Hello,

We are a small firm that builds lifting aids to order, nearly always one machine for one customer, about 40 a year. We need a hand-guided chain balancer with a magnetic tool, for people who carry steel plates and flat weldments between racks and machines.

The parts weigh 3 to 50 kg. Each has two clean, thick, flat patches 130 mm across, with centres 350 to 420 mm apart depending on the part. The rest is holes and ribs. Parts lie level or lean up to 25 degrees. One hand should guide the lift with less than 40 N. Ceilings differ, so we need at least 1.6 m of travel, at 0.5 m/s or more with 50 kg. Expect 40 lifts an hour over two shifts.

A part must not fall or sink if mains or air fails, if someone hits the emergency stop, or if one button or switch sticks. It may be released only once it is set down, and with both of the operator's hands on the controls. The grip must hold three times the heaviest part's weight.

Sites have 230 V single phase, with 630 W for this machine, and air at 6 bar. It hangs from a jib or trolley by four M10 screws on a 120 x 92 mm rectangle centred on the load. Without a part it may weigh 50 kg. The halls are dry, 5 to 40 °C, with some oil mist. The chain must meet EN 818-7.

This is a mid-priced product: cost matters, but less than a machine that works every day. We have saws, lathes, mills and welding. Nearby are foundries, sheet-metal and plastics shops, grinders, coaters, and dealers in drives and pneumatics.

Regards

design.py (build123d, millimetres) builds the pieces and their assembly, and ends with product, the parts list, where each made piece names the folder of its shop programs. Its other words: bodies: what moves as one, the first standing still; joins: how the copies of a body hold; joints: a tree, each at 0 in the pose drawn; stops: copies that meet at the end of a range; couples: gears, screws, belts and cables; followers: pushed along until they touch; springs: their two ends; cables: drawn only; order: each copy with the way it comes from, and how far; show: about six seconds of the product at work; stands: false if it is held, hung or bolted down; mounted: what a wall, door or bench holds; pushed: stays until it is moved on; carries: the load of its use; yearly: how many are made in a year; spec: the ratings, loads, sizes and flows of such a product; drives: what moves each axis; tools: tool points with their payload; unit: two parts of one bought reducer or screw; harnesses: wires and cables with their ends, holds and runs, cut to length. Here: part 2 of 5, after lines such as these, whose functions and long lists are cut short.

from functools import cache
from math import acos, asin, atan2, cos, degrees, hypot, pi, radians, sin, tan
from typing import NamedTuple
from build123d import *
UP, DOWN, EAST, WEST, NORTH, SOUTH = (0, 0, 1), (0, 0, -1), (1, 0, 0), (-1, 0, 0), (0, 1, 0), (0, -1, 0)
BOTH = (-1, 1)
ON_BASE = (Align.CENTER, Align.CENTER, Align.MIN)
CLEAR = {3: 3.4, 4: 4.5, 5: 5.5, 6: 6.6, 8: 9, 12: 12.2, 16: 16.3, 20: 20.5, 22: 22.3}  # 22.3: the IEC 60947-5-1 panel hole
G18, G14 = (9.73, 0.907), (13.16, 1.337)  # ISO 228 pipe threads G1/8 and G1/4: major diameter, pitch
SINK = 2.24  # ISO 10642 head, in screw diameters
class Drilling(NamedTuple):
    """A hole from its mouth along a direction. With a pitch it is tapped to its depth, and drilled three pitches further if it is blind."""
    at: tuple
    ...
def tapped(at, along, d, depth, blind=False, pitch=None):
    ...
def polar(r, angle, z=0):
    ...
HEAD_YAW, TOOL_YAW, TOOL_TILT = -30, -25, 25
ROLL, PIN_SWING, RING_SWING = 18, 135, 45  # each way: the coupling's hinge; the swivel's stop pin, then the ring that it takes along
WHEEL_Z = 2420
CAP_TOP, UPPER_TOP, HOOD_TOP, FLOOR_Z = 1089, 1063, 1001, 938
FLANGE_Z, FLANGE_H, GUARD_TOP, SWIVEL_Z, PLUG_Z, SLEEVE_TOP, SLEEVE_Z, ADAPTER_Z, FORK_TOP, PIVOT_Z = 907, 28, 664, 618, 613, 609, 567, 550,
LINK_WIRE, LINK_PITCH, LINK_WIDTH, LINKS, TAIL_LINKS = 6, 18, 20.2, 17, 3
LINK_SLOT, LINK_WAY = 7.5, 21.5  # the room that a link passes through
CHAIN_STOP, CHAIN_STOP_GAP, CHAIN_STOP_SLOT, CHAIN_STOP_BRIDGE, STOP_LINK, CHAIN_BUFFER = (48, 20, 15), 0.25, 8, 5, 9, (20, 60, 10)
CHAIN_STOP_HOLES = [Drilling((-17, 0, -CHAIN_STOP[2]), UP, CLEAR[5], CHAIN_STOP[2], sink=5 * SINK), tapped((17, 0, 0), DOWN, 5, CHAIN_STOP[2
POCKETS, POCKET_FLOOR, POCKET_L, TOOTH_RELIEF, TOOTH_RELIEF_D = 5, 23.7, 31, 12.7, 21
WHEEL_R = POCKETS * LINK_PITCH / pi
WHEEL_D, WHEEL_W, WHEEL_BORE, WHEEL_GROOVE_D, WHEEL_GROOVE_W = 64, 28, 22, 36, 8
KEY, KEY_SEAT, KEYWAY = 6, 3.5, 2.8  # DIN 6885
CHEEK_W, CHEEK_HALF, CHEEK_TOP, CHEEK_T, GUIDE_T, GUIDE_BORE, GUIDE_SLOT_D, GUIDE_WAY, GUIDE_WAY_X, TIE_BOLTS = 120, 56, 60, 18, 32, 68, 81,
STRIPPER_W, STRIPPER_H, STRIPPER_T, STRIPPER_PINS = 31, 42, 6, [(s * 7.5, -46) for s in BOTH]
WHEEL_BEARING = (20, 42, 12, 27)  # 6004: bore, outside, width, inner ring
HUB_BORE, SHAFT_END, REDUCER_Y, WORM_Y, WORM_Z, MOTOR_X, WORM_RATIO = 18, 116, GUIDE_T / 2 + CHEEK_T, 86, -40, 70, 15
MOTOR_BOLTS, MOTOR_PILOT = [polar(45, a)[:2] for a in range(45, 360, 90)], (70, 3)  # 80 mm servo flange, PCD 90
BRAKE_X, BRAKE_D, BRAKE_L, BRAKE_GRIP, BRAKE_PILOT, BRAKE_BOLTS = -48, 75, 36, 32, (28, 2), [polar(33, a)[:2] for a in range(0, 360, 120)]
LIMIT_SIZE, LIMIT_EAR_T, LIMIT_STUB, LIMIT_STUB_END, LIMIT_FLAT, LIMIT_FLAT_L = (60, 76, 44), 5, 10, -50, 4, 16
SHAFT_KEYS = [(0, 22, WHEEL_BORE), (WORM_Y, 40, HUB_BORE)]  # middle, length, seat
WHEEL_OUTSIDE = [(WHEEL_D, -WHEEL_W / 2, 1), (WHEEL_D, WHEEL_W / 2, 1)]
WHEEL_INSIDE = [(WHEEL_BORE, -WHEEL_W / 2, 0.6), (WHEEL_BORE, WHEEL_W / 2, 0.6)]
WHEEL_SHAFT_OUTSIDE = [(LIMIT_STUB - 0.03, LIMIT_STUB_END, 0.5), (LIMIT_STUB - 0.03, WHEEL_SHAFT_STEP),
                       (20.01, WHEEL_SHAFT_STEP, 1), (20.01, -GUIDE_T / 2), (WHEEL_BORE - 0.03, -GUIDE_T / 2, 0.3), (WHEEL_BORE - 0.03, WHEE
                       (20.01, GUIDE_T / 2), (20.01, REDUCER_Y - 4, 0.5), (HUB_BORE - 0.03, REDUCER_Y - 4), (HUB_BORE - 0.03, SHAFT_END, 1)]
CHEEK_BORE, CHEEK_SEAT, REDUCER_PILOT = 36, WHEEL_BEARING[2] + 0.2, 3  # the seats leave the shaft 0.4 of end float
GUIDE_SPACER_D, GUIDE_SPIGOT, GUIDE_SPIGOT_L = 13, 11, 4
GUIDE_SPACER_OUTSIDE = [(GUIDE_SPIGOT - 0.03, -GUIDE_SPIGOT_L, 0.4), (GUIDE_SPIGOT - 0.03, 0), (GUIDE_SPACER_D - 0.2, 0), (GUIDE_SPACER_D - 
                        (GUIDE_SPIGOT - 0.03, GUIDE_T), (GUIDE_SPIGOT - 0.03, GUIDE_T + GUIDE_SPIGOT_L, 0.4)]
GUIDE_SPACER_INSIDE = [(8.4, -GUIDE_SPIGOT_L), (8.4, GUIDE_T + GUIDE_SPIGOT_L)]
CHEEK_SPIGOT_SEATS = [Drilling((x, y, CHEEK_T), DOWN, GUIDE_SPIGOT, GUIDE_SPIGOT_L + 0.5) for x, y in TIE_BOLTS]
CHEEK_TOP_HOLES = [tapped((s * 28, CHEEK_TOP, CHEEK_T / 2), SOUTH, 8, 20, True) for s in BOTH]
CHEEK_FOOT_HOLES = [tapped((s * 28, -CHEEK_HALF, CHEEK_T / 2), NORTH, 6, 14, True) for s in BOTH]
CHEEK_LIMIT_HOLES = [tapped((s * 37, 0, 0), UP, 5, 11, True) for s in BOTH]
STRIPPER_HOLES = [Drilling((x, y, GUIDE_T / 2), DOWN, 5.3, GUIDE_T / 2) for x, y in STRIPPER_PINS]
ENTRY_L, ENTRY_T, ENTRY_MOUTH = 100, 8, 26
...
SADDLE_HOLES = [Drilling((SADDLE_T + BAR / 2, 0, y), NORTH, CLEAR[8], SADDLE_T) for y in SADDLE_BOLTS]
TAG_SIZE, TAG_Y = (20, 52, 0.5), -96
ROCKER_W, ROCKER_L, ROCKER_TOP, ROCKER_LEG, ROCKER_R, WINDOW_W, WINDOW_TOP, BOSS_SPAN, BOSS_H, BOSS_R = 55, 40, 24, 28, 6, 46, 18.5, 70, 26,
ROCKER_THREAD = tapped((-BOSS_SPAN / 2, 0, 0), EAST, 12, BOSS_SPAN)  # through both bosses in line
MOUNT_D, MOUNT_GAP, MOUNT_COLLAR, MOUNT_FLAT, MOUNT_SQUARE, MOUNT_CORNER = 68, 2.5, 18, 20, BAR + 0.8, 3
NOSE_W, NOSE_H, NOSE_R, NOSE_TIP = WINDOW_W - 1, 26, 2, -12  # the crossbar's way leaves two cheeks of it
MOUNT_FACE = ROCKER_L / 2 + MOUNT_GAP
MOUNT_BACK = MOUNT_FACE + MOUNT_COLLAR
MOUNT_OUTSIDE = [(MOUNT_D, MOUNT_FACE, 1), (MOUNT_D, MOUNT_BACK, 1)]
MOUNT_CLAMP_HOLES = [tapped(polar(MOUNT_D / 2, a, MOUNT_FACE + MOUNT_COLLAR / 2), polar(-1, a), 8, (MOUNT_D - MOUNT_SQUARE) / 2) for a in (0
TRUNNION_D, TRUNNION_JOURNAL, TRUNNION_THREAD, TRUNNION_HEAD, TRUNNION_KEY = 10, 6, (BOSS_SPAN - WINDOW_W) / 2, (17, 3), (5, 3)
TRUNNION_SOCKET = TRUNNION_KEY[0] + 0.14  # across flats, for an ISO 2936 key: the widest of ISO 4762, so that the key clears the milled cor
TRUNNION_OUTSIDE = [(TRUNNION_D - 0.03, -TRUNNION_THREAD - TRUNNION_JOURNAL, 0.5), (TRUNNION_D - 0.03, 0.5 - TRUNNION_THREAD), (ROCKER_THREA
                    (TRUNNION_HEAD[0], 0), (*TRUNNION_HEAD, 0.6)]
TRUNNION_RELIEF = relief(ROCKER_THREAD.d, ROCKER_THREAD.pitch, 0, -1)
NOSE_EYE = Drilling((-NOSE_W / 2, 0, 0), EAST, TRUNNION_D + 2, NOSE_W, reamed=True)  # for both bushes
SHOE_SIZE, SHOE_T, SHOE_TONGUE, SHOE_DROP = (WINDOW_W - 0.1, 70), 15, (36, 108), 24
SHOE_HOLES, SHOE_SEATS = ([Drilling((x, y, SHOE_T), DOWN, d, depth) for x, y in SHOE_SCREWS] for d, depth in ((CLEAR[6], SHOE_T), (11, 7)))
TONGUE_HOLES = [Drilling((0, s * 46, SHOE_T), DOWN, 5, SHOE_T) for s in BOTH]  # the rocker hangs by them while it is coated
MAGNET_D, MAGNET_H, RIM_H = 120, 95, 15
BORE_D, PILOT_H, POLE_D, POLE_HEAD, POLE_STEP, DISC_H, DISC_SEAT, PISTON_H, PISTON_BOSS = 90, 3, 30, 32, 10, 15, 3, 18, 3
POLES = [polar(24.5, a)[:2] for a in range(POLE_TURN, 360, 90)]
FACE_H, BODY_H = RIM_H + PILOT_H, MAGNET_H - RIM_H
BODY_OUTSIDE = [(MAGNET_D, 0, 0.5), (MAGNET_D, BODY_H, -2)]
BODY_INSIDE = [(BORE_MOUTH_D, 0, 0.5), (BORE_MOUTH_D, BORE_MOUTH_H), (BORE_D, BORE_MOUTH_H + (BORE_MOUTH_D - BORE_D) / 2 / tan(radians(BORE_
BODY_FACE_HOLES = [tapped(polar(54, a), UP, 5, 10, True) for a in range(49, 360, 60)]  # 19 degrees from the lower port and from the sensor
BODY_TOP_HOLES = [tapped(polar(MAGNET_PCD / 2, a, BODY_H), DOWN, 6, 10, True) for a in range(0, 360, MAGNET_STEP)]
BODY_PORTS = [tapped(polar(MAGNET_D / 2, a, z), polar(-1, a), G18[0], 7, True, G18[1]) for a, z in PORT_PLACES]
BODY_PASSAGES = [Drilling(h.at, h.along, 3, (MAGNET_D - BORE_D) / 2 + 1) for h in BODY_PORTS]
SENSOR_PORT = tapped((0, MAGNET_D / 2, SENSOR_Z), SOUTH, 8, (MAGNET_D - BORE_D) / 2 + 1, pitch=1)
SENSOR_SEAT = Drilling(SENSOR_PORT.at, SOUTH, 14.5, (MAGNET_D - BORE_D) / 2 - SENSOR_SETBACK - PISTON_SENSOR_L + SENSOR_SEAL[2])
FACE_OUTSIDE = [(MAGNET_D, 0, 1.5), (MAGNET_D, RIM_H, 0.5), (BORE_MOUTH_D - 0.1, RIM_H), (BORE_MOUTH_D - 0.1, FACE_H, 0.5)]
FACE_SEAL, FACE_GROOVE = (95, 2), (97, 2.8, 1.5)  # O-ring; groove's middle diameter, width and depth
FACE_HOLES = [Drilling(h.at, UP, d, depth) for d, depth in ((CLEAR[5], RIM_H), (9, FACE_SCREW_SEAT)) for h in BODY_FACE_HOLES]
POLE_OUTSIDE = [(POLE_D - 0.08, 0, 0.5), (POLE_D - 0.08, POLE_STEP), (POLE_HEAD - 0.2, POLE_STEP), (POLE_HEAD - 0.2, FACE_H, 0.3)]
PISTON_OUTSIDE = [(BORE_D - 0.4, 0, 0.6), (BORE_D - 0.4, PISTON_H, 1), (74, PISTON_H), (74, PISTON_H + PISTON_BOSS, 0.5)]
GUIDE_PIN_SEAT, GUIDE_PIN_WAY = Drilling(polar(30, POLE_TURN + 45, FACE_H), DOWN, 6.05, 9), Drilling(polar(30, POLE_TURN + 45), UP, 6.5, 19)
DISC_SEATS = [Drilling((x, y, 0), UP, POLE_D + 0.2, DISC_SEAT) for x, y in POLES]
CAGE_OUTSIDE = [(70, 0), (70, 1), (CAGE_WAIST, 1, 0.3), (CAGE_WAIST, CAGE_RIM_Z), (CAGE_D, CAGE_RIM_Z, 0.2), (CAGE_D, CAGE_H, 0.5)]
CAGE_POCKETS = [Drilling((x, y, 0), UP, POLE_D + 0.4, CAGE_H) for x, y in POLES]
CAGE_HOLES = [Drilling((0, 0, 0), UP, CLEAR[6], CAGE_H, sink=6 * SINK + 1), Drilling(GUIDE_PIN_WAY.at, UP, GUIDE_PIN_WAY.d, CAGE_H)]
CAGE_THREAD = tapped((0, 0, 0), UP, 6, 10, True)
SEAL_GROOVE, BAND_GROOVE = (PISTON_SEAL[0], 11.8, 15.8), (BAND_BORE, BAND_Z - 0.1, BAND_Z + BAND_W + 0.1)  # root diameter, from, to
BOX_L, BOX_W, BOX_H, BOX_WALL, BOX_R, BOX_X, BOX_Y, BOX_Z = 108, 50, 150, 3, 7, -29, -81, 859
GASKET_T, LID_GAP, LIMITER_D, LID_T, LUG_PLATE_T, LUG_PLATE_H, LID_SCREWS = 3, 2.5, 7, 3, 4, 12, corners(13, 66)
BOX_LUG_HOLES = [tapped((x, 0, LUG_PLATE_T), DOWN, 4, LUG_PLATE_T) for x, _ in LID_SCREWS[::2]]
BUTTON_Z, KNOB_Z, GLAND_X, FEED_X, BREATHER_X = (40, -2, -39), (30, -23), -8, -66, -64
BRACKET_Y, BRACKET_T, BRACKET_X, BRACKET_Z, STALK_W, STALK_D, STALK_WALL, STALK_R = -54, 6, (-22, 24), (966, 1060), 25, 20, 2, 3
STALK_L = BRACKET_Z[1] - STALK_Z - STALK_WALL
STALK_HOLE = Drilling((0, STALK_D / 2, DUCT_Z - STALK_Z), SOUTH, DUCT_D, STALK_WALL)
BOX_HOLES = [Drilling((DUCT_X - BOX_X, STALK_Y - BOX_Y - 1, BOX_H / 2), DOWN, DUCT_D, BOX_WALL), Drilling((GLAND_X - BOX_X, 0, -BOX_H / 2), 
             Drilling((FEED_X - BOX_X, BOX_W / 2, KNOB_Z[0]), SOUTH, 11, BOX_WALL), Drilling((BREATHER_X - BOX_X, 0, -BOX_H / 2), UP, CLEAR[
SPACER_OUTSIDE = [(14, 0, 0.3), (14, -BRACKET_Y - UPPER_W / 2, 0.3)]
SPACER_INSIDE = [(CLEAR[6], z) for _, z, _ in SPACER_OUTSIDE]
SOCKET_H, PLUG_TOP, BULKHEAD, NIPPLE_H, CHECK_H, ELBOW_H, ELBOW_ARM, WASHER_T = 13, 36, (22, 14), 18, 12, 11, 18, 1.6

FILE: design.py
DRIVE_SOCKETS = {"control": (-56, 0), "limit": (-28, 0), "motor": (0, 0), "encoder": (28, 0), "mains": (56, 0)}
DRIVE_THREADS = [tapped((x, y, 0), DOWN, 5, 10) for x, y in DRIVE_BOLTS]
REDUCER_THREADS = [*[tapped((x, REDUCER_Y, z), NORTH, 8, 12) for x, z in TIE_BOLTS], *[tapped((MOTOR_X, WORM_Y + y, WORM_Z + z), WEST, 6, 13) for y, z in MOTOR_BOLTS],
                   *[tapped((BRAKE_X, WORM_Y + y, WORM_Z + z), EAST, 4, 10) for z, y in BRAKE_BOLTS]]
CELL_THREADS = [tapped((0, 0, 0), UP, 12, CELL_THREAD + 3), tapped((0, 0, CELL_H), DOWN, 12, CELL_THREAD + 3)]
ROD_END_THREAD = tapped((0, 0, 0), UP, 4, CELL_STUD + 2)
CHECK_THREAD = tapped((0, 0, CHECK_H), DOWN, G18[0], 7, pitch=G18[1])
VALVE_THREADS = [*[tapped((-y, 0, 0), UP, 4, 8) for y in VALVE_SCREWS], tapped((-VALVE_INLET, 0, 0), UP, G18[0], 7, pitch=G18[1]),
                 *[tapped((-y, z, VALVE_SIZE[2]), DOWN, G18[0], 7, pitch=G18[1]) for y, z in VALVE_OUTLETS]]

# ---- Frames
HOIST = Pos(WHEEL_R, 0, WHEEL_Z)
HEAD = Rot(0, 0, HEAD_YAW)
STEM = Rot(0, 0, TOOL_YAW)
TOOL = STEM * Pos(0, 0, PIVOT_Z) * Rot(0, TOOL_TILT, 0)


# ==== Features that many pieces share

def at(point, axis=UP, x_dir=None):
    """The place whose z lies along axis."""
    return Plane(point, x_dir=x_dir, z_dir=axis).location


def seat(hole, lift=0):
    """The place of a screw whose head bears so far in front of a hole."""
    return at(Vector(hole.at) - Vector(hole.along) * lift, -Vector(hole.along))


def half_section(outside, inside=None):
    """The section of a turned piece from rows of diameter, height and edge: a chamfer, or a radius if negative."""
    rows = [*outside, *reversed(inside or [(0, outside[0][1]), (0, outside[-1][1])])]
    if inside and inside[-1][1] < outside[-1][1]:
        rows.insert(len(outside), (0, outside[-1][1]))
    if inside and inside[0][1] > outside[0][1]:
        rows.append((0, outside[0][1]))
    with BuildSketch(Plane.XZ) as section:
        Polygon(*[(d / 2, z) for d, z, *_ in rows], align=None)
        for d, z, edge in (row for row in rows if len(row) == 3):
            corner = section.vertices().sort_by_distance((d / 2, z, 0))[0]
            chamfer(corner, edge) if edge > 0 else fillet(corner, -edge)
    return section.sketch


def ring_section(bore, d, z0, z1):
    return half_section([(d, z0), (d, z1)], [(bore, z0), (bore, z1)])


def groove(root, z0, z1):
    revolve(ring_section(root, root + 60, z0, z1), Axis.Z, mode=Mode.SUBTRACT)


def drill(*holes):
    """Takes drilled, tapped and countersunk holes out of the piece that is being built."""
    for hole in holes:
        mouth = at(hole.at, hole.along)
        with Locations(mouth):
            Cylinder(hole.d / 2, hole.depth, align=ON_BASE, mode=Mode.SUBTRACT)
            if hole.sink:
                Cone(hole.sink / 2, hole.d / 2, (hole.sink - hole.d) / 2, align=ON_BASE, mode=Mode.SUBTRACT)
        if hole.blind:
            core, depth = round(hole.d - hole.pitch + 0.01, 1), hole.depth + 3 * hole.pitch
            revolve(mouth * half_section([(core, 0), (core, depth), (0.1, depth + 0.3 * core)]), Axis(hole.at, hole.along), mode=Mode.SUBTRACT)


def box_section(w, h, wall, r):
    with BuildSketch() as section:
        RectangleRounded(w, h, r)
        RectangleRounded(w - 2 * wall, h - 2 * wall, r - wall, mode=Mode.SUBTRACT)
    return section.sketch


def channel_section(w, h, t, r=None):
    """A U of sheet that stands on y = 0; its inner radius is one thickness, unless it is rolled."""
    r = r or t
    with BuildSketch() as section:
        with Locations((0, h)):
            RectangleRounded(w, 2 * h, r + t)
            RectangleRounded(w - 2 * t, 2 * (h - t), r, mode=Mode.SUBTRACT)
            Rectangle(w, h, align=(Align.CENTER, Align.MIN), mode=Mode.SUBTRACT)
    return section.sketch


def hexagon(af, z=0):
    with BuildSketch(Plane.XY.offset(z)) as section:
        RegularPolygon(af / 2, 6, major_radius=False)
    return section.sketch


def flats(across, z0, z1):
    """Mills two flats square to x."""
    with Locations(*[(s * (across / 2 + 10), 0, z0) for s in BOTH]):
        Box(20, 100, z1 - z0, align=ON_BASE, mode=Mode.SUBTRACT)


def turned(outside, inside=None, holes=()):
    with BuildPart() as piece:
        revolve(half_section(outside, inside), Axis.Z)
        drill(*holes)
    return piece.part


def plain_ring(bore, d, h):
    return turned([(d, 0), (d, h)], [(bore, 0), (bore, h)])


def coil_spring(spring):
    """The room that it takes when fitted"""
    return plain_ring(spring.d - 2 * spring.wire, spring.d, spring.fitted)


def wedge(apex, half_angle):
    """A sector that opens toward -y from a point on the y axis."""
    with BuildSketch() as sector:
        Polygon((0, apex), *[(s * 40 * tan(radians(half_angle)), apex - 40) for s in BOTH], align=None)
    return sector.sketch


def tube_cap(w, h, r, t):
    with BuildPart() as cap:
        with BuildSketch():
            RectangleRounded(w, h, r)
        extrude(amount=t)
    return cap.part


# ==== Hoist

def make_hoist_deck():
    with BuildPart() as deck:
        with BuildSketch():
            with Locations((DECK_X, DECK_Y)):
                RectangleRounded(DECK_L, DECK_W, 2)
            with Locations(MAINS_AT, AIR_IN_AT):
                Circle(CLEAR[16] / 2, mode=Mode.SUBTRACT)
        extrude(amount=DECK_T)
        drill(*DECK_CHEEK_HOLES, *DECK_DRIVE_HOLES, *DECK_SIDE_HOLES, *DECK_END_HOLES, *EARTH_HOLES, *CARRIER_HOLES)
    return deck.part


def cheek_outline(hole=CLEAR[8]):
    with BuildSketch() as outline:
        with Locations((0, (CHEEK_TOP - CHEEK_HALF) / 2)):
            RectangleRounded(CHEEK_W, CHEEK_TOP + CHEEK_HALF, 4)
        with Locations(*TIE_BOLTS):
            Circle(hole / 2, mode=Mode.SUBTRACT)
    return outline.sketch


def make_bearing_cheek():
    with BuildPart() as cheek:
        extrude(cheek_outline(), amount=CHEEK_T)
        with Locations((0, 0, CHEEK_T)):
            CounterBoreHole(CHEEK_BORE / 2, WHEEL_BEARING[1] / 2, CHEEK_SEAT)
        chamfer(cheek.edges().filter_by(GeomType.CIRCLE).group_by(Axis.Z)[-1].sort_by(SortBy.RADIUS)[-1], 0.5)
        drill(*CHEEK_TOP_HOLES, *CHEEK_FOOT_HOLES, *CHEEK_LIMIT_HOLES, *CHEEK_SPIGOT_SEATS)
    return cheek.part


def guide_slot():
    """Where the standing links run: up both strands and round the wheel."""
    with BuildSketch(Plane.XY.offset(GUIDE_T / 2)) as slot:
        with Locations((0, -CHEEK_HALF / 2)):
            SlotCenterToCenter(CHEEK_HALF, GUIDE_SLOT_D, rotation=90)
    return slot.sketch


def make_chain_guide():
    """One of two halves. Face to face they form two cross-shaped ways, keep the chain in the pockets, and hold the stripper."""
    with BuildPart() as guide:
        extrude(cheek_outline(GUIDE_SPACER_D), amount=GUIDE_T / 2)
        Hole(GUIDE_BORE / 2)
        extrude(guide_slot(), amount=-LINK_SLOT / 2, mode=Mode.SUBTRACT)
        with Locations(*[(s * GUIDE_WAY_X, -CHEEK_HALF / 2, GUIDE_T / 2) for s in BOTH]):
            Box(GUIDE_WAY, CHEEK_HALF, LINK_WAY, mode=Mode.SUBTRACT)
        drill(*STRIPPER_HOLES)
    return guide.part


def make_entry_plate():
    """Hardened; its two funnelled crosses turn the links square before they reach the guide."""
    with BuildPart() as plate:
        with BuildSketch():
            RectangleRounded(ENTRY_L, 2 * REDUCER_Y, 4)
            with GridLocations(2 * WHEEL_R, 0, 2, 1):
                for turn in (0, 90):
                    SlotOverall(LINK_WAY, LINK_SLOT, rotation=turn, mode=Mode.SUBTRACT)
        extrude(amount=ENTRY_T)
        with GridLocations(2 * WHEEL_R, 0, 2, 1):
            Cone(ENTRY_MOUTH / 2, ENTRY_MOUTH / 2 - ENTRY_T, ENTRY_T, align=ON_BASE, mode=Mode.SUBTRACT)
        drill(*ENTRY_HOLES)
    return plate.part


def make_fairlead():
    """A bell mouth for the swinging chain; the chain's buffer lands on its face."""
    return turned(FAIRLEAD_OUTSIDE, FAIRLEAD_INSIDE, FAIRLEAD_HOLES)


def make_chain_pipe():
    """Keeps the loaded strand from the wires, and passes the buffer's blow on to the entry plate."""
    return plain_ring(PIPE_D - 2 * PIPE_WALL, PIPE_D, PIPE_L)


def make_chain_stop():
    """One of two halves that clamp a link; its bridge stands between the ends of the next two. The chain lies along y."""
    height = CHAIN_STOP[1]
    with BuildPart() as stop:
        Box(*CHAIN_STOP, align=(Align.CENTER, Align.CENTER, Align.MAX))
        Box(LINK_WAY, height, LINK_WIRE - 2 * CHAIN_STOP_GAP, mode=Mode.SUBTRACT)
        with BuildSketch():
            with GridLocations(0, height + CHAIN_STOP_BRIDGE, 1, 2):
                SlotOverall(height, CHAIN_STOP_SLOT, rotation=90)
        extrude(amount=-LINK_WAY / 2, mode=Mode.SUBTRACT)
        drill(*CHAIN_STOP_HOLES)
    return stop.part


def make_chain_buffer():
    with BuildPart() as buffer:
        Cylinder(CHAIN_BUFFER[1] / 2, CHAIN_BUFFER[2], align=ON_BASE)
        Hole(CHAIN_BUFFER[0] / 2)
    return buffer.part


def make_chain_stripper():
    """Its horns reach into the wheel's groove, and peel the slack strand off the wheel."""
    with BuildPart() as stripper:
        with BuildSketch():
            with Locations((0, -CHEEK_HALF)):
                Rectangle(STRIPPER_W, STRIPPER_H, align=(Align.CENTER, Align.MIN))
            Circle(WHEEL_GROOVE_D / 2 + 1, mode=Mode.SUBTRACT)
            with Locations(*STRIPPER_PINS):
                Circle(STRIPPER_HOLES[0].d / 2, mode=Mode.SUBTRACT)
        extrude(amount=STRIPPER_T)
    return stripper.part


def make_guide_spacer():
    """Its shoulders space the cheeks, and its spigots hold their bearing seats in line."""
    return turned(GUIDE_SPACER_OUTSIDE, GUIDE_SPACER_INSIDE)


def wheel_plane(r, angle):
    return Plane(polar(r, angle), x_dir=polar(1, angle + 90), z_dir=polar(1, angle))


def make_chain_wheel():
    """Lying links sit in the pockets, standing links in the groove; the teeth's tips are eased for the links that swing in and out."""
    with BuildPart() as wheel:
        revolve(half_section(WHEEL_OUTSIDE, WHEEL_INSIDE), Axis.Z)
        groove(WHEEL_GROOVE_D, -WHEEL_GROOVE_W / 2, WHEEL_GROOVE_W / 2)
        for angle in range(0, 360, 360 // POCKETS):
            with BuildSketch(wheel_plane(POCKET_FLOOR, angle)):
                SlotOverall(POCKET_L, LINK_WAY)
            extrude(amount=WHEEL_D / 2, mode=Mode.SUBTRACT)
            with BuildSketch(wheel_plane(WHEEL_R, angle + 180 / POCKETS)):
                with GridLocations(2 * TOOTH_RELIEF, 0, 2, 1):
                    Circle(TOOTH_RELIEF_D / 2)
            extrude(amount=WHEEL_D / 2, mode=Mode.SUBTRACT)
        Box(WHEEL_BORE / 2 + KEYWAY, KEY, WHEEL_W, align=(Align.MIN, Align.CENTER, Align.CENTER), mode=Mode.SUBTRACT)
    return wheel.part


def make_wheel_shaft():
    with BuildPart() as shaft:
        revolve(half_section(WHEEL_SHAFT_OUTSIDE), Axis.Z)
        for z, length, d in SHAFT_KEYS:
            with BuildSketch(Plane((d / 2 - KEY_SEAT, 0, z), x_dir=UP, z_dir=EAST)):
                SlotOverall(length, KEY)
            extrude(amount=KEY, mode=Mode.SUBTRACT)
        with Locations((LIMIT_FLAT, 0, LIMIT_STUB_END)):  # this flat turns the limit switch
            Box(LIMIT_STUB, LIMIT_STUB, LIMIT_FLAT_L, align=(Align.MIN, Align.CENTER, Align.MIN), mode=Mode.SUBTRACT)
    return shaft.part


def bin_section(z=0, inset=0, size=(BIN_X, BIN_L, BIN_W)):
    x, length, width = size
    with BuildSketch(Plane.XY.offset(z)) as section:
        with Locations((x, 0)):
            RectangleRounded(length - 2 * inset, width - 2 * inset, BIN_R - inset)
    return section.sketch


def bin_window():
    return Pos(-DECK_X, -DECK_Y) * bin_section(inset=-BIN_PLAY)


def make_hoist_case():
    """A U that hangs from the deck, with a window for the chain bin, and a tab at each end of its floor for the shields."""
    height, notch = CHEEK_TOP + DECK_T - CASE_FLOOR, 4 * CASE_T
    with BuildPart() as case:
        extrude(Plane.YZ * channel_section(DECK_W + 2 * CASE_T, height, CASE_T, CASE_R), amount=DECK_L / 2, both=True)
        with Locations(*[(s * DECK_L / 2, 0, 0) for s in BOTH]):
            Box(2 * notch, CASE_TAB_W + 4, 2 * CASE_T, mode=Mode.SUBTRACT)
        extrude(Plane.XZ * channel_section(DECK_L, CASE_TAB, CASE_T), amount=CASE_TAB_W / 2, both=True)
        extrude(bin_window(), amount=CASE_T, mode=Mode.SUBTRACT)
        drill(*[Drilling((x - DECK_X, y - DECK_Y, 0), UP, d, CASE_T) for x, y, d in CASE_HOLES])
        drill(*[Drilling((-DECK_L / 2, y, TAB_NUT_Z), EAST, CLINCH_HOLE, DECK_L) for y in TAB_NUTS])
        drill(*[Drilling((h.at[0] - DECK_X, -DECK_W, height - DECK_T / 2), NORTH, CLEAR[5], 2 * DECK_W) for h in DECK_SIDE_HOLES[:3]])
    return case.part


def make_hoist_shield():
    height, half = CHEEK_TOP + DECK_T - CASE_FLOOR, DECK_W / 2 + 8
    with BuildPart() as shield:
        with BuildSketch():
            with BuildLine():
                ThreePointArc((-half, 0), (0, -SHIELD_BULGE), (half, 0))
                Polyline((half, 0), (half, height), (-half, height), (-half, 0))
            fillet(make_face().vertices(), 6)
            with Locations(*[(y, TAB_NUT_Z) for y in TAB_NUTS], *[(h.at[1] - DECK_Y, height - DECK_T / 2) for h in DECK_END_HOLES[:2]]):
                Circle(CLEAR[5] / 2, mode=Mode.SUBTRACT)
            with Locations(*[(0, z) for z in VENT_ROWS]), GridLocations(VENT_PITCH, 0, 13, 1):
                SlotOverall(*VENT, rotation=90, mode=Mode.SUBTRACT)
        extrude(amount=SHIELD_T)
    return shield.part


def bin_form(wall):
    """The bin's body, flange and neck as one solid, less a wall."""
    with BuildPart() as form:
        extrude(bin_section(-wall, wall, BIN_FLANGE), amount=2 * wall - BIN_FLANGE_H)
        fillet(form.edges().filter_by(Plane.XY), BIN_EDGE - wall)
        extrude(bin_section(BIN_SPIGOT, wall), amount=wall - BIN_H - BIN_SPIGOT)
        for level, cove in ((1, BIN_COVE), (2, BIN_PLAY / 2)):  # under the flange, then on it
            fillet(form.faces().filter_by(Plane.XY).sort_by(Axis.Z)[level].inner_wires()[0].edges(), cove + wall)
        fillet(form.edges().group_by(Axis.Z)[0], BIN_EDGE - wall)
        loft([bin_section(BIN_SPIGOT, wall), bin_section(BIN_NECK_H, wall, BIN_MOUTH)], ruled=True)
    return form.part


def make_chain_bin():
    """Hangs under the case by its hollow flange, clear of the coiled lines. Its neck leads the chain down from the entry plate; 1.3 litres lie below the neck, for 2.1 m of slack that needs 0.85."""
    outer, inner = bin_form(0), bin_form(BIN_WALL)
    with BuildPart() as chain_bin:
        add(outer)
        add(inner, mode=Mode.SUBTRACT)
        drill(*BIN_HOLES)
    return chain_bin.part


# ==== Control head

def make_chain_anchor():
    with BuildPart() as anchor:
        revolve(half_section(ANCHOR_OUTSIDE), Axis.Z)
        groove(*ANCHOR_RELIEF)
        flats(ANCHOR_FLATS, ANCHOR_SLOT_Z, ANCHOR_H)
        with Locations((0, 0, ANCHOR_SLOT_Z)):
            Box(ANCHOR_SLOT, ANCHOR_D, ANCHOR_H, align=ON_BASE, mode=Mode.SUBTRACT)
        drill(*ANCHOR_HOLES)
    return anchor.part


def make_top_cap():
    with BuildPart() as cap:
        revolve(half_section(CAP_OUTSIDE, CAP_INSIDE), Axis.Z)
        drill(*CAP_HOLES)
    return cap.part


def make_neck_ring():
    """Fills the cap's neck, and keeps the chain's oil out of the joint with the housing."""
    return plain_ring(CAP_NECK, CAP_D + 4, CAP_NECK_H)


def make_upper_housing():
    with BuildPart() as housing:
        with BuildSketch():
            RectangleRounded(UPPER_W, UPPER_W, UPPER_R)
        extrude(amount=UPPER_H)
        with Locations(at((0, 0, 0), DOWN)):
            CounterBoreHole(CAP_PILOT / 2, UPPER_BORE / 2, UPPER_H - UPPER_ROOF)  # room for both load cells
        drill(*UPPER_PILLAR_HOLES, *UPPER_ROOF_HOLES, *UPPER_BRACKET_HOLES, *UPPER_AIR_HOLES)
    return housing.part


def make_hood():
    """Top and cheeks of the lower housing; its brow guards the stop button."""
    with BuildPart() as hood:
        extrude(Plane((HOOD_BACK, 0, HOOD_H), x_dir=SOUTH, z_dir=EAST) * channel_section(HOOD_W, HOOD_H, SKIN), amount=HOOD_FRONT - HOOD_BACK)
        with BuildSketch(Plane.XZ):
            Polygon((PANEL_X, 0), (HOOD_FRONT, 0), (HOOD_FRONT, HOOD_H - HOOD_BROW), align=None)
        extrude(amount=HOOD_W, both=True, mode=Mode.SUBTRACT)
        drill(*[Drilling((x, y, HOOD_H), DOWN, d, SKIN) for x, y, d in HOOD_HOLES])
        drill(Drilling((DUCT_X, -HOOD_W / 2, DUCT_Z - FLOOR_Z), NORTH, DUCT_HOLE, SKIN))
        for x, y, length, width in TAB_SLOTS:
            with Locations((x, y, HOOD_H)):
                Box(length, width, 2 * SKIN, mode=Mode.SUBTRACT)
    return hood.part


def tray_outline():
    """An end wall of the lower housing, with the two tabs that the hood's top holds."""
    with BuildSketch() as outline:
        RectangleRounded(TRAY_W, 2 * TRAY_H, TRAY_R)
        with Locations(*[(y, 0) for y in TRAY_TABS]):
            Rectangle(TRAY_TAB_W, 2 * TRAY_TAB_H)
    return outline.sketch


def tray_half(edge, keep):
    with BuildPart() as half:
        extrude(Pos((HOOD_BACK + PANEL_X) / 2, 0, 0) * (Plane.XZ * channel_section(PANEL_X - HOOD_BACK, HOOD_H, SKIN)), amount=TRAY_W, both=True)
        extrude(Plane.YZ * tray_outline(), amount=HOOD_W, both=True, mode=Mode.INTERSECT)
        split(bisect_by=Plane.YZ.offset(edge), keep=keep)
    return half.part


def make_tray():
    """Front panel and front floor of the lower housing."""
    blank = tray_half(TRAY_EDGE, Keep.TOP)
    with BuildPart() as tray:
        add(blank)
        drill(*[Drilling((x, y, 0), UP, d, SKIN) for x, y, d in TRAY_HOLES], *[Drilling((PANEL_X, y, z), WEST, d, SKIN) for y, z, d in PANEL_HOLES])
    return tray.part


def make_board_drawer():
    """Back wall and rear floor: it slides out with the board once two screws are out"""
    blank = tray_half(DRAWER_EDGE, Keep.BOTTOM)
    with BuildPart() as drawer:
        add(blank)
        drill(*[Drilling((x, y, 0), UP, d, SKIN) for x, y, d in DRAWER_HOLES])
    return drawer.part


def make_head_board():
    with BuildPart() as board:
        with BuildSketch() as outline:
            Rectangle(BOARD_L, BOARD_W)
            with Locations(((BOARD_L + BOARD_TONGUE[0]) / 2, 0)):
                Rectangle(*BOARD_TONGUE)
            fillet(outline.vertices(), 1.5)
            with Locations(*BOARD_HOLES):
                Circle(1.6, mode=Mode.SUBTRACT)
        extrude(amount=BOARD_T)
    return board.part


def make_sensor_post():
    with BuildPart() as post:
        Box(POST, POST, POST_H, align=ON_BASE)
        drill(*POST_HOLES)
    return post.part

def make_load_shaft():
    with BuildPart() as shaft:
        revolve(half_section(SHAFT_OUTSIDE), Axis.Z)
        for undercut in (*SHAFT_RELIEFS, STOP_GROOVE):
            groove(*undercut)
        flats(*SHAFT_FLATS)
        drill(SHAFT_PIN, STOP_PIN_SEAT)
    return shaft.part


def make_air_block():
    with BuildPart() as block:
        Box(AIR_W, AIR_W, AIR_H, align=ON_BASE)
        drill(*AIR_PORTS, *AIR_FIXINGS)
    return block.part


def make_air_bracket():
    """In the housing's far face: x as in the head, y up from the housing's top."""
    right, block_y = AIR_X + AIR_W / 2, AIR_Z - UPPER_TOP
    with BuildPart() as bracket:
        with BuildSketch() as outline:
            Polygon((-13, -12), (30, -12), (30, block_y), (right, block_y), (right, block_y + 16), (22, block_y + 16), (8, 2), (-13, 2), align=None)
            fillet(outline.vertices(), 2)
            with Locations(*[(h.at[0], h.at[2] - UPPER_H) for h in UPPER_AIR_HOLES], *[(AIR_X + h.at[0], block_y + h.at[2]) for h in AIR_FIXINGS]):
                Circle(CLEAR[4] / 2, mode=Mode.SUBTRACT)
        extrude(amount=AIR_BRACKET_T)
    return bracket.part


# ==== Sensing grip

def make_grip_tube():
    return turned(TUBE_OUTSIDE, TUBE_INSIDE, [TUBE_PIN, *TUBE_SCREW_HOLES])


def make_grip_bush():
    with BuildPart() as bush:
        revolve(half_section(BUSH_OUTSIDE, BUSH_INSIDE), Axis.Z)
        groove(*BUSH_GROOVE)
    return bush.part


def make_grip_guard():
    return turned(GUARD_OUTSIDE, GUARD_INSIDE, [GUARD_PIN, GUARD_ACCESS, REFLECTOR_SEAT])


def make_grip_sleeve():
    return plain_ring(TUBE_D, GRIP_D, FLANGE_Z - GUARD_TOP)


def make_grip_flange():
    with BuildPart() as flange:
        revolve(half_section(FLANGE_OUTSIDE, FLANGE_INSIDE), Axis.Z)
        drill(*FLANGE_HOLES, *FLANGE_SCREW_HOLES, *FLANGE_SCREW_SEATS, *SPRING_POCKETS, SENSOR_RECESS)
    return flange.part


def make_grip_cell_rod():
    """Hangs from the grip cell, and takes the shoulder screw on which both springs sit"""
    with BuildPart() as rod:
        extrude(hexagon(ROD_AF), amount=ROD_L)
        drill(*ROD_HOLES)
    return rod.part


def make_grip_spring():
    return coil_spring(GRIP_SPRING)


# ==== Button box

def make_bracket_plate():
    """x as in the head, y up from its lower edge."""
    with BuildPart() as plate:
        with BuildSketch():
            with Locations((BRACKET_X[0], 0)):
                RectangleRounded(BRACKET_X[1] - BRACKET_X[0], BRACKET_Z[1] - BRACKET_Z[0], 3, align=Align.MIN)
            with Locations(*[(BRACKET_SCREW_X, z - BRACKET_Z[0]) for z in BRACKET_SCREW_Z]):
                Circle(CLEAR[6] / 2, mode=Mode.SUBTRACT)
            with Locations((DUCT_X, DUCT_Z - BRACKET_Z[0])):
                Circle(DUCT_D / 2, mode=Mode.SUBTRACT)
        extrude(amount=BRACKET_T)
    return plate.part


def make_bracket_spacer():
    return turned(SPACER_OUTSIDE, SPACER_INSIDE)


def make_box_stalk():
    """Carries the box, and leads its wires down from the head."""
    with BuildPart() as stalk:
        extrude(box_section(STALK_W, STALK_D, STALK_WALL, STALK_R), amount=STALK_L)
        drill(STALK_HOLE)
    return stalk.part


def make_stalk_cap():
    return tube_cap(STALK_W, STALK_D, STALK_R, STALK_WALL)


def make_button_box():
    with BuildPart() as box:
        extrude(Plane.YZ * box_section(BOX_W, BOX_H, BOX_WALL, BOX_R), amount=BOX_L / 2, both=True)
        drill(*BOX_HOLES)
    return box.part


def make_box_lug():
    """Welded into the box's mouth for the lid screws; y = 0 is their line"""
    with BuildPart() as lug:
        with BuildSketch():
            RectangleRounded(BOX_W - 2 * BOX_WALL - 0.4, LUG_PLATE_H, BOX_R - BOX_WALL)
        extrude(amount=LUG_PLATE_T)
        drill(*BOX_LUG_HOLES)
    return lug.part


def lid_outline(rim=0, hole=CLEAR[4]):
    with BuildSketch() as outline:
        RectangleRounded(BOX_W + 2 * rim, BOX_H + 2 * rim, BOX_R + rim)
        with Locations(*LID_SCREWS):
            Circle(hole / 2, mode=Mode.SUBTRACT)
    return outline.sketch


def make_box_gasket():
    """At its free thickness; the lid squeezes it down to the limiters."""
    with BuildPart() as gasket:
        extrude(lid_outline(hole=LIMITER_D), amount=GASKET_T)
        with BuildSketch():
            RectangleRounded(BOX_W - 10, BOX_H - 2 * (BOX_WALL + LUG_PLATE_H), 3)
        extrude(amount=GASKET_T, mode=Mode.SUBTRACT)
    return gasket.part


def make_button_panel():
    with BuildPart() as panel:
        extrude(lid_outline(), amount=LID_T)
        with Locations(*[(0, z) for z in BUTTON_Z]):
            Hole(CLEAR[22] / 2)
    return panel.part


def make_box_lid():
    with BuildPart() as lid:
        extrude(lid_outline(1), amount=LID_T)
        with Locations(*[(0, z) for z in KNOB_Z]):
            Hole(CLEAR[22] / 2)
    return lid.part


# ==== Swivel and coupling

def make_swivel_housing():
    """Its shoulder rests on the outer rings; the plug draws them up against it. The stop ring's lug swings in the notch of its rim."""
    with BuildPart() as housing:
        revolve(half_section(SWIVEL_OUTSIDE, SWIVEL_INSIDE), Axis.Z)
        extrude(Pos(0, 0, RECESS_Z) * wedge(STOP_LUG / 2 / sin(radians(RING_SWING)), RING_SWING), amount=SWIVEL_H, mode=Mode.SUBTRACT)
        revolve(ring_section(RETAINER_BORE, *RETAINER_GROOVE), Axis.Z, mode=Mode.SUBTRACT)
        drill(*SWIVEL_ACCESS, *SWIVEL_SCREWS)
    return housing.part


def make_stop_ring():
    """The shaft's pin meets its dog and takes it along until its lug meets the housing: a full turn and no more"""
    dog = wedge(-STOP_PIN_D / 2 / sin(radians(PIN_SWING)), 180 - PIN_SWING)
    with BuildPart() as ring:
        with BuildSketch():
            Circle(SWIVEL_D / 2 - 0.5)
            Rectangle(STOP_LUG, SWIVEL_D, align=(Align.CENTER, Align.MAX), mode=Mode.INTERSECT)
            Circle(RECESS_D / 2 - 0.15)
        extrude(amount=STOP_RING_T)
        with BuildSketch():
            Circle(STOP_RING_BORE / 2)
            add(dog, mode=Mode.SUBTRACT)
            Circle(DOG_BORE / 2)
        extrude(amount=STOP_RING_T, mode=Mode.SUBTRACT)
    return ring.part


def make_swivel_plug():
    """Its ball rolls in the coupling sleeve about the cross bolt, so that a load off centre cannot bend the swivel or the weighing cell."""
    with BuildPart() as plug:
        revolve(half_section(PLUG_OUTSIDE, PLUG_INSIDE), Axis.Z)
        with Locations((0, 0, BALL_Z)):
            Sphere(BALL_D / 2)
        fillet(plug.edges(Select.NEW), NECK_ROUND)
        split(bisect_by=Plane.XY.offset(BALL_Z - BALL_FOOT))
        drill(PLUG_HOLE, *PLUG_LOCKS)
    return plug.part


def make_coupling_sleeve():
    with BuildPart() as sleeve:
        revolve(half_section(SLEEVE_OUTSIDE, SLEEVE_INSIDE), Axis.Z)
        flats(SLEEVE_FLATS, COLLAR_H + 1, SLEEVE_H)
        drill(*SLEEVE_HOLES)
    return sleeve.part


def make_lock_collar():
    """Its two screws pass through the sleeve into the tool's adapter."""
    with BuildPart() as collar:
        revolve(half_section(COLLAR_OUTSIDE, COLLAR_INSIDE), Axis.Z)
        flats(COLLAR_FLATS, 0, COLLAR_H)
        drill(*COLLAR_HOLES)
    return collar.part


def make_tool_adapter():
    with BuildPart() as adapter:
        revolve(half_section(ADAPTER_OUTSIDE), Axis.Z)
        extrude(hexagon(ADAPTER_AF), amount=3 * ADAPTER_H, mode=Mode.INTERSECT)
        drill(ADAPTER_THREAD, *ADAPTER_HOLES)
    return adapter.part


def make_tool_stem():
    with BuildPart() as stem:
        revolve(half_section(STEM_OUTSIDE), Axis.Z)
        for undercut in (STEM_RELIEF, *STEM_GROOVES):
            groove(*undercut)
    return stem.part


def make_hanger_fork():
    with BuildPart() as fork:
        with BuildSketch(Plane.XZ):
            Circle(FORK_W / 2)
            Rectangle(FORK_W, FORK_H, align=(Align.CENTER, Align.MIN))
        extrude(amount=FORK_W / 2, both=True)
        Box(FORK_W, FORK_SLOT, 2 * FORK_THROAT, mode=Mode.SUBTRACT)
        drill(*FORK_HOLES)
    return fork.part


def make_pivot_pin():
    with BuildPart() as pin:
        revolve(half_section(PIVOT_OUTSIDE), Axis.Z)
        groove(*PIVOT_RELIEF)
        extrude(hexagon(PIVOT_FLATS), amount=2 * FORK_W, both=True, mode=Mode.INTERSECT)
    return pin.part


# ==== Trim carriage and C-frame

def rail_section(play=0):
    side = [(half + play, z + play) for half, z in [(RAIL / 2, 0), *RAIL_WAIST]]
    with BuildSketch(Plane.YZ) as section:
        Polygon(*side, *[(-half, z) for half, z in reversed(side)], align=None)
    return section.sketch


def make_guide_rail():
    with BuildPart() as rail:
        extrude(rail_section(), amount=RAIL_L)
        drill(*RAIL_FIXINGS)
    return rail.part


def make_guide_block():
    """A flanged steel body between two end caps; its four rows of balls are left out"""
    with BuildPart() as block:
        with Locations((0, 0, BLOCK_LIFT)):
            Box(BLOCK_L, BLOCK_CAP_W, BLOCK_H - BLOCK_LIFT - 0.5, align=ON_BASE)
        chamfer(block.edges().filter_by(Axis.X), 1.5)
        with Locations((0, 0, BLOCK_H - BLOCK_T)):
            Box(BLOCK_BODY, BLOCK_W, BLOCK_T, align=ON_BASE)
        extrude(rail_section(BLOCK_PLAY), amount=BLOCK_L, both=True, mode=Mode.SUBTRACT)
        drill(*BLOCK_THREADS)
    return block.part


def heel_bay():
    """The room beside the lug and before its heel."""
    with BuildSketch(Plane.XY.offset(LUG_Z + LUG_BASE)) as bay:
        with Locations((HEEL_L - LUG_L / 2, -LUG_T / 2)):
            RectangleRounded(LUG_L, LUG_T / 2 - LUG_NEAR, HEEL_R, align=(Align.MIN, Align.MAX))
    return bay.sketch


def make_carriage_lug():
    with BuildPart() as lug:
        with Locations((0, (LUG_NEAR + LUG_FAR) / 2, LUG_Z)):
            Box(LUG_L, LUG_FAR - LUG_NEAR, LUG_BASE, align=ON_BASE)
        with Locations((0, 0, LUG_Z)):
            Box(LUG_L, LUG_T, LUG_TOP - LUG_Z, align=ON_BASE)
        with Locations((-LUG_L / 2, LUG_NEAR, LUG_Z)):
            Box(LUG_L, -LUG_NEAR, HEEL_H, align=Align.MIN)
        extrude(heel_bay(), amount=HEEL_H, mode=Mode.SUBTRACT)
        drill(LUG_EYE, *LUG_HOLES)
    return lug.part


def side_outline():
    with BuildSketch() as outline:
        Polygon(*SIDE_OUTLINE, align=None)
        fillet(outline.vertices(), 2)
    return outline.sketch


def make_side_plate():
    """Hangs from the lug beside the arm, and carries the trim's clamp."""
    with BuildPart() as plate:
        extrude(side_outline(), amount=SIDE_T)
        with Locations((0, LUG_Z, 0)):
            Box(LUG_L, HEEL_H, SIDE_REBATE, align=(Align.CENTER, Align.MIN, Align.MIN), mode=Mode.SUBTRACT)
        drill(PAD_POCKET, CLAMP_THREAD, SIDE_CLIP_HOLE)
    return plate.part


def make_brake_strip():
    """Bare steel for the clamp's pad to grip, in place of the arm's paint."""
    with BuildPart() as strip:
        Box(STRIP_L, STRIP_W, STRIP_T, align=(Align.MIN, Align.CENTER, Align.MIN))
        drill(*STRIP_FIXINGS)
    return strip.part


def make_arm():
    with BuildPart() as arm:
        extrude(Plane.YZ * box_section(FRAME, FRAME, FRAME_WALL, FRAME_R), amount=ARM_L)
        drill(*ARM_RAIL_HOLES, *ARM_STRIP_HOLES)
    return arm.part


def make_nut_bar():
    """Lies under the arm's top wall, tacked at both ends, and takes the rail's screws"""
    with BuildPart() as bar:
        Box(ARM_L, NUT_BAR_W, NUT_BAR_T, align=(Align.MIN, Align.CENTER, Align.MAX))
        drill(*NUT_BAR_HOLES)
    return bar.part


def make_end_plate():
    with BuildPart() as plate:
        with BuildSketch() as outline:
            Polygon((-FRAME / 2, 0), (FRAME / 2, 0), (FRAME / 2, FRAME), (END_TIP / 2, END_H), (-END_TIP / 2, END_H), (-FRAME / 2, FRAME), align=None)
            fillet(outline.vertices(), FRAME_R)
        extrude(amount=END_T)
        drill(END_THREAD)
    return plate.part


def make_stop_block():
    with BuildPart() as block:
        Box(*STOP_SIZE, align=ON_BASE)
    return block.part


def make_stop_pad():
    return tube_cap(*STOP_PAD[:2], 1, STOP_PAD[2])


def make_leg():
    with BuildPart() as leg:
        extrude(box_section(FRAME, FRAME, FRAME_WALL, FRAME_R), amount=LEG_L)
        drill(*LEG_STRAP_HOLES, *LEG_BACK_HOLES, LEG_CLIP_HOLE)
    return leg.part


def make_leg_cap():
    return tube_cap(FRAME - 2, FRAME - 2, FRAME_R - 1, CAP_T)


def make_foot_tube():
    with BuildPart() as tube:
        extrude(box_section(FOOT_W, FOOT_W, BAR_WALL, BAR_R), amount=LEG_X - FOOT_X)
        drill(FOOT_VENT)
    return tube.part


def make_saddle():
    """An angle, its heel on the z axis."""
    with BuildPart() as saddle:
        with BuildSketch():
            Rectangle(SADDLE, SADDLE_T, align=Align.MIN)
            Rectangle(SADDLE_T, SADDLE, align=Align.MIN)
        extrude(amount=SADDLE_L / 2, both=True)
        drill(*SADDLE_HOLES)
    return saddle.part


def make_crossbar():
    with BuildPart() as bar:
        extrude(Plane.XZ * box_section(BAR, BAR, BAR_WALL, BAR_R), amount=BAR_L / 2, both=True)
        drill(*BAR_SLEEVE_HOLES, *BAR_STOP_HOLES)
    return bar.part


def make_crush_sleeve():
    """Welded through the crossbar, so that its bolts cannot flatten it"""
    return plain_ring(CLEAR[8], CRUSH_D, BAR)


def make_bar_cap():
    return tube_cap(BAR - 1, BAR - 1, BAR_R, CAP_T)


def make_rating_plate():
    return tube_cap(*TAG_SIZE[:2], 2, TAG_SIZE[2])


def make_handle():
    half = HANDLE_SPAN / 2
    with BuildPart() as handle:
        with BuildLine(Plane.XZ):
            FilletPolyline((0, half), (HANDLE_OUT, half), (HANDLE_OUT, -half), (0, -half), radius=HANDLE_R)
        with BuildSketch(Plane((0, 0, half), z_dir=EAST)):
            Circle(HANDLE_D / 2)
            Circle(HANDLE_D / 2 - HANDLE_WALL, mode=Mode.SUBTRACT)
        sweep()
    return handle.part


def make_handle_strap():
    with BuildPart() as strap:
        with BuildSketch():
            RectangleRounded(STRAP_W, STRAP_L, 3)
            with Locations(*[(0, z) for z in STRAP_SCREWS], (0, HANDLE_Z - STRAP_Z + HANDLE_SPAN / 2)):  # the third hole vents the handle
                Circle(CLEAR[6] / 2, mode=Mode.SUBTRACT)
        extrude(amount=STRAP_T)
    return strap.part


def cover_outline(inset, z=0):
    with BuildSketch(Plane.XY.offset(z)) as outline:
        Rectangle(COVER_W - 2 * inset, COVER_H - 2 * inset)
        fillet(outline.vertices().group_by(Axis.Y)[-1], COVER_R[0] - inset)
        fillet(outline.vertices().group_by(Axis.Y)[0], COVER_R[1] - inset)
    return outline.sketch


def make_back_plate():
    with BuildPart() as plate:
        extrude(cover_outline(BACK_GAP), amount=BACK_T)
        drill(*[Drilling((x, y, 0), UP, d, BACK_T) for x, y, d in BACK_HOLES])
    return plate.part


def cover_form(wall):
    """The cover's drafted body, less a wall."""
    height = COVER_D - wall
    with BuildPart() as form:
        loft([cover_outline(wall), cover_outline(wall + height * tan(radians(COVER_DRAFT)), height)], ruled=True)
        fillet(form.edges().group_by(Axis.Z)[-1], COVER_EDGE - wall)
    return form.part


def make_valve_cover():
    outer, inner = cover_form(0), cover_form(COVER_WALL)
    with BuildPart() as cover:
        add(outer)
        add(inner, mode=Mode.SUBTRACT)
        with BuildSketch(Plane.XZ.offset(COVER_H / 2)):
            with Locations((-NOTCH_Y, 0), (NOTCH_Y, 0)):
                Rectangle(NOTCH_W, 2 * NOTCH_D)  # ways for the magnets' hoses
        extrude(amount=-8, mode=Mode.SUBTRACT)
        drill(*COVER_HOLES)
    return cover.part


# ==== Magnet mounts and magnets

def nose_outline():
    with BuildSketch(Plane.XY.offset(NOSE_TIP)) as outline:
        RectangleRounded(NOSE_W, NOSE_H, NOSE_R)
    return outline.sketch


def make_mount_sleeve():
    """Slides on the crossbar to set the magnets' spacing; its nose carries the rocker, and its collar stops it."""
    with BuildPart() as sleeve:
        revolve(half_section(MOUNT_OUTSIDE), Axis.Z)
        split(bisect_by=Plane.ZX.offset(-MOUNT_FLAT))
        extrude(nose_outline(), amount=MOUNT_FACE - NOSE_TIP)
        with BuildSketch():
            RectangleRounded(MOUNT_SQUARE, MOUNT_SQUARE, MOUNT_CORNER)
        extrude(amount=MOUNT_BACK, both=True, mode=Mode.SUBTRACT)
        drill(NOSE_EYE, *MOUNT_CLAMP_HOLES)
    return sleeve.part


def make_rocker_block():
    """Straddles the sleeve's nose, and is welded to both sides of the shoe; a boss on each side takes a pin."""
    with BuildPart() as block:
        with BuildSketch() as outline:
            with Locations((0, -ROCKER_LEG)):
                Rectangle(ROCKER_W, ROCKER_LEG + ROCKER_TOP, align=(Align.CENTER, Align.MIN))
            fillet(outline.vertices().group_by(Axis.Y)[-1], ROCKER_R)
            RectangleRounded(BOSS_SPAN, BOSS_H, BOSS_R)
            with Locations((0, -ROCKER_LEG)):
                Rectangle(WINDOW_W, ROCKER_LEG + WINDOW_TOP, align=(Align.CENTER, Align.MIN), mode=Mode.SUBTRACT)
        extrude(amount=ROCKER_L / 2, both=True)
        drill(ROCKER_THREAD)
    return block.part


def make_rocker_pin():
    """Screwed into the rocker's boss up to its head; its journal runs in the sleeve's bush."""
    with BuildPart() as trunnion:
        revolve(half_section(TRUNNION_OUTSIDE), Axis.Z)
        groove(*TRUNNION_RELIEF)
        extrude(hexagon(TRUNNION_SOCKET, TRUNNION_HEAD[1]), amount=-TRUNNION_KEY[1], mode=Mode.SUBTRACT)
    return trunnion.part

def make_magnet_shoe():
    with BuildPart() as shoe:
        with BuildSketch() as outline:
            Rectangle(*SHOE_SIZE)
            Rectangle(*SHOE_TONGUE)
            fillet(outline.vertices(), 2)
        extrude(amount=SHOE_T)
        drill(*SHOE_HOLES, *SHOE_SEATS, *TONGUE_HOLES)
    return shoe.part


def make_magnet_body():
    """A double-acting cylinder, closed below by the pole plate."""
    with BuildPart() as body:
        revolve(half_section(BODY_OUTSIDE, BODY_INSIDE), Axis.Z)
        drill(*BODY_FACE_HOLES, *BODY_TOP_HOLES, *BODY_PORTS, *BODY_PASSAGES, SENSOR_PORT, SENSOR_SEAT)
    return body.part


def make_pole_plate():
    """The non-magnetic carrier of the four poles."""
    middle, width, depth = FACE_GROOVE
    with BuildPart() as plate:
        revolve(half_section(FACE_OUTSIDE), Axis.Z)
        revolve(ring_section(middle - width, middle + width, RIM_H - depth, RIM_H), Axis.Z, mode=Mode.SUBTRACT)
        with Locations(*[(x, y, FACE_H) for x, y in POLES]):
            CounterBoreHole(POLE_D / 2, POLE_HEAD / 2, FACE_H - POLE_STEP)
        drill(*FACE_HOLES, GUIDE_PIN_SEAT)
    return plate.part


def make_pole():
    return turned(POLE_OUTSIDE)


def make_piston():
    """Soft steel: it is the back iron of the four discs, which stand north and south in turn"""
    with BuildPart() as piston:
        revolve(half_section(PISTON_OUTSIDE), Axis.Z)
        groove(*SEAL_GROOVE)
        groove(*BAND_GROOVE)
        drill(*DISC_SEATS, GUIDE_PIN_WAY, CAGE_THREAD)
    return piston.part


def make_disc_cage():
    """Holds the brittle discs apart, and lands on the pole plate before they can strike the poles; its rim is the piston sensor's target"""
    return turned(CAGE_OUTSIDE, holes=CAGE_POCKETS + CAGE_HOLES)


# ==== Standard parts

SOCKET_HEADS = {4: (7, 3), 5: (8.5, 4), 6: (10, 5), 8: (13, 6)}  # head, key
BUTTON_HEADS = {3: (5.7, 2), 4: (7.6, 2.5), 5: (9.5, 3), 6: (10.5, 4), 8: (14, 5)}
SHOULDERS = {6: (5, 9.5, 4.5, 3), 8: (6, 11, 5.5, 4)}  # ISO 7379: thread, its length, head's height, key


def shank(d, length):
    return [(d, -length, 0.1 * d), (d, 0)]


@cache
def cap_screw(d, length):
    head, key = SOCKET_HEADS[d]
    with BuildPart() as screw:
        revolve(half_section([*shank(d, length), (head, 0), (head, d, 0.1 * d)]), Axis.Z)
        extrude(hexagon(key, d), amount=-0.55 * d, mode=Mode.SUBTRACT)
    return screw.part


@cache
def button_screw(d, length):
    head, key = BUTTON_HEADS[d]
    with BuildPart() as screw:
        revolve(half_section([*shank(d, length), (head, 0), (head, 0.55 * d, -0.45 * d)]), Axis.Z)
        extrude(hexagon(key, 0.55 * d), amount=-0.35 * d, mode=Mode.SUBTRACT)
    return screw.part


@cache
def sunk_screw(d, length):
    with BuildPart() as screw:
        revolve(half_section([(d, -length, 0.1 * d), (d, -(SINK - 1) * d / 2), (SINK * d, 0)]), Axis.Z)
        extrude(hexagon(BUTTON_HEADS[d][1]), amount=-0.4 * d, mode=Mode.SUBTRACT)
    return screw.part


@cache
def set_screw(d, length):
    with BuildPart() as screw:
        revolve(half_section(shank(d, length)), Axis.Z)
        extrude(hexagon(d / 2), amount=-0.6 * d, mode=Mode.SUBTRACT)
    return screw.part


def shoulder_screw(d, length):
    thread, tail, height, key = SHOULDERS[d]
    head = SOCKET_HEADS[d][0]
    with BuildPart() as screw:
        revolve(half_section([(thread, -length - tail, 0.1 * thread), (thread, -length), (d - 0.02, -length), (d - 0.02, 0), (head, 0), (head, height, 0.1 * d)]), Axis.Z)
        extrude(hexagon(key, height), amount=-0.55 * height, mode=Mode.SUBTRACT)
    return screw.part


@cache
def nut(d, af, h, collar=0):
    with BuildPart() as piece:
        revolve(half_section([(1.16 * af, 0, 0.07 * af), (1.16 * af, h, 0.07 * af)]), Axis.Z)
        extrude(hexagon(af), amount=h, mode=Mode.INTERSECT)
        if collar:
            revolve(half_section([(0.94 * af, h), (0.94 * af, h + collar, -collar / 2)]), Axis.Z)
        Hole(d / 2)
    return piece.part


def clinch_nut():
    return turned([(CLINCH_HOLE, -0.9), (CLINCH_HOLE, 0), (8.7, 0), (8.7, 2)], [(5, -0.9), (5, 2)])


def make_castle_nut():
    with BuildPart() as piece:
        extrude(hexagon(21), amount=7)
        Cylinder(9.5, 11, align=ON_BASE)
        Hole(7)
        with Locations((0, 0, 7.2)), PolarLocations(0, 3):
            Box(25, 3.5, 4, align=ON_BASE, mode=Mode.SUBTRACT)
    return piece.part


def make_grip_stop():
    """An E-clip on the load shaft: it takes a hard pull on the grip off the small load cell."""
    root, outside, thickness = GRIP_STOP
    with BuildPart() as clip:
        revolve(ring_section(root, outside, 0, thickness), Axis.Z)
        Box(outside, 0.87 * root, 2 * thickness, align=(Align.MIN, Align.CENTER, Align.CENTER), mode=Mode.SUBTRACT)
    return clip.part


def bearing_ring(size, outer):
    """The turning or the standing half of a sealed ball bearing; its balls and seals are left out"""
    bore, outside, width, split = size
    return plain_ring(split + 0.1, outside, width) if outer else plain_ring(bore, split, width)


def pin(d, length):
    return turned([(d, 0, 0.4), (d, length, 0.4)])


def key(length):
    with BuildPart() as piece:
        with BuildSketch():
            SlotOverall(length, KEY)
        extrude(amount=KEY)
    return piece.part


def o_ring(bore, cord):
    with BuildPart() as ring:
        Torus((bore + cord) / 2, cord / 2)
    return ring.part


def hex_pillar(length, stud):
    with BuildPart() as pillar:
        extrude(hexagon(7), amount=length)
        Cylinder(2, length + stud, align=ON_BASE)
        drill(Drilling((0, 0, 0), UP, 4, 10))
        if not stud:
            drill(Drilling((0, 0, length), DOWN, 4, 10))
    return pillar.part


def chain_link():
    with BuildPart() as link:
        with BuildSketch(Plane.YZ, mode=Mode.PRIVATE) as middle:
            SlotOverall(LINK_PITCH + LINK_WIRE - 0.2, LINK_WIDTH - LINK_WIRE, rotation=90)
        with BuildSketch():
            with Locations((0, (LINK_WIDTH - LINK_WIRE) / 2)):
                Circle(LINK_WIRE / 2)
        sweep(path=middle.sketch.face().outer_wire())
    return link.part


def chain_end(links):
    link = chain_link()
    with BuildPart() as chain:
        with Locations(*[Pos(0, 0, k * LINK_PITCH) * Rot(0, 0, 90 * k) for k in range(links)]):
            add(link)
    return chain.part


def make_retaining_ring():
    with BuildPart() as ring:
        revolve(ring_section(RETAINER_BORE, RETAINER_GROOVE[0], 0, RETAINER_T), Axis.Z)
        Box(RETAINER_GAP, RECESS_D, RETAINER_T, align=(Align.CENTER, Align.MIN, Align.MIN), mode=Mode.SUBTRACT)
    return ring.part
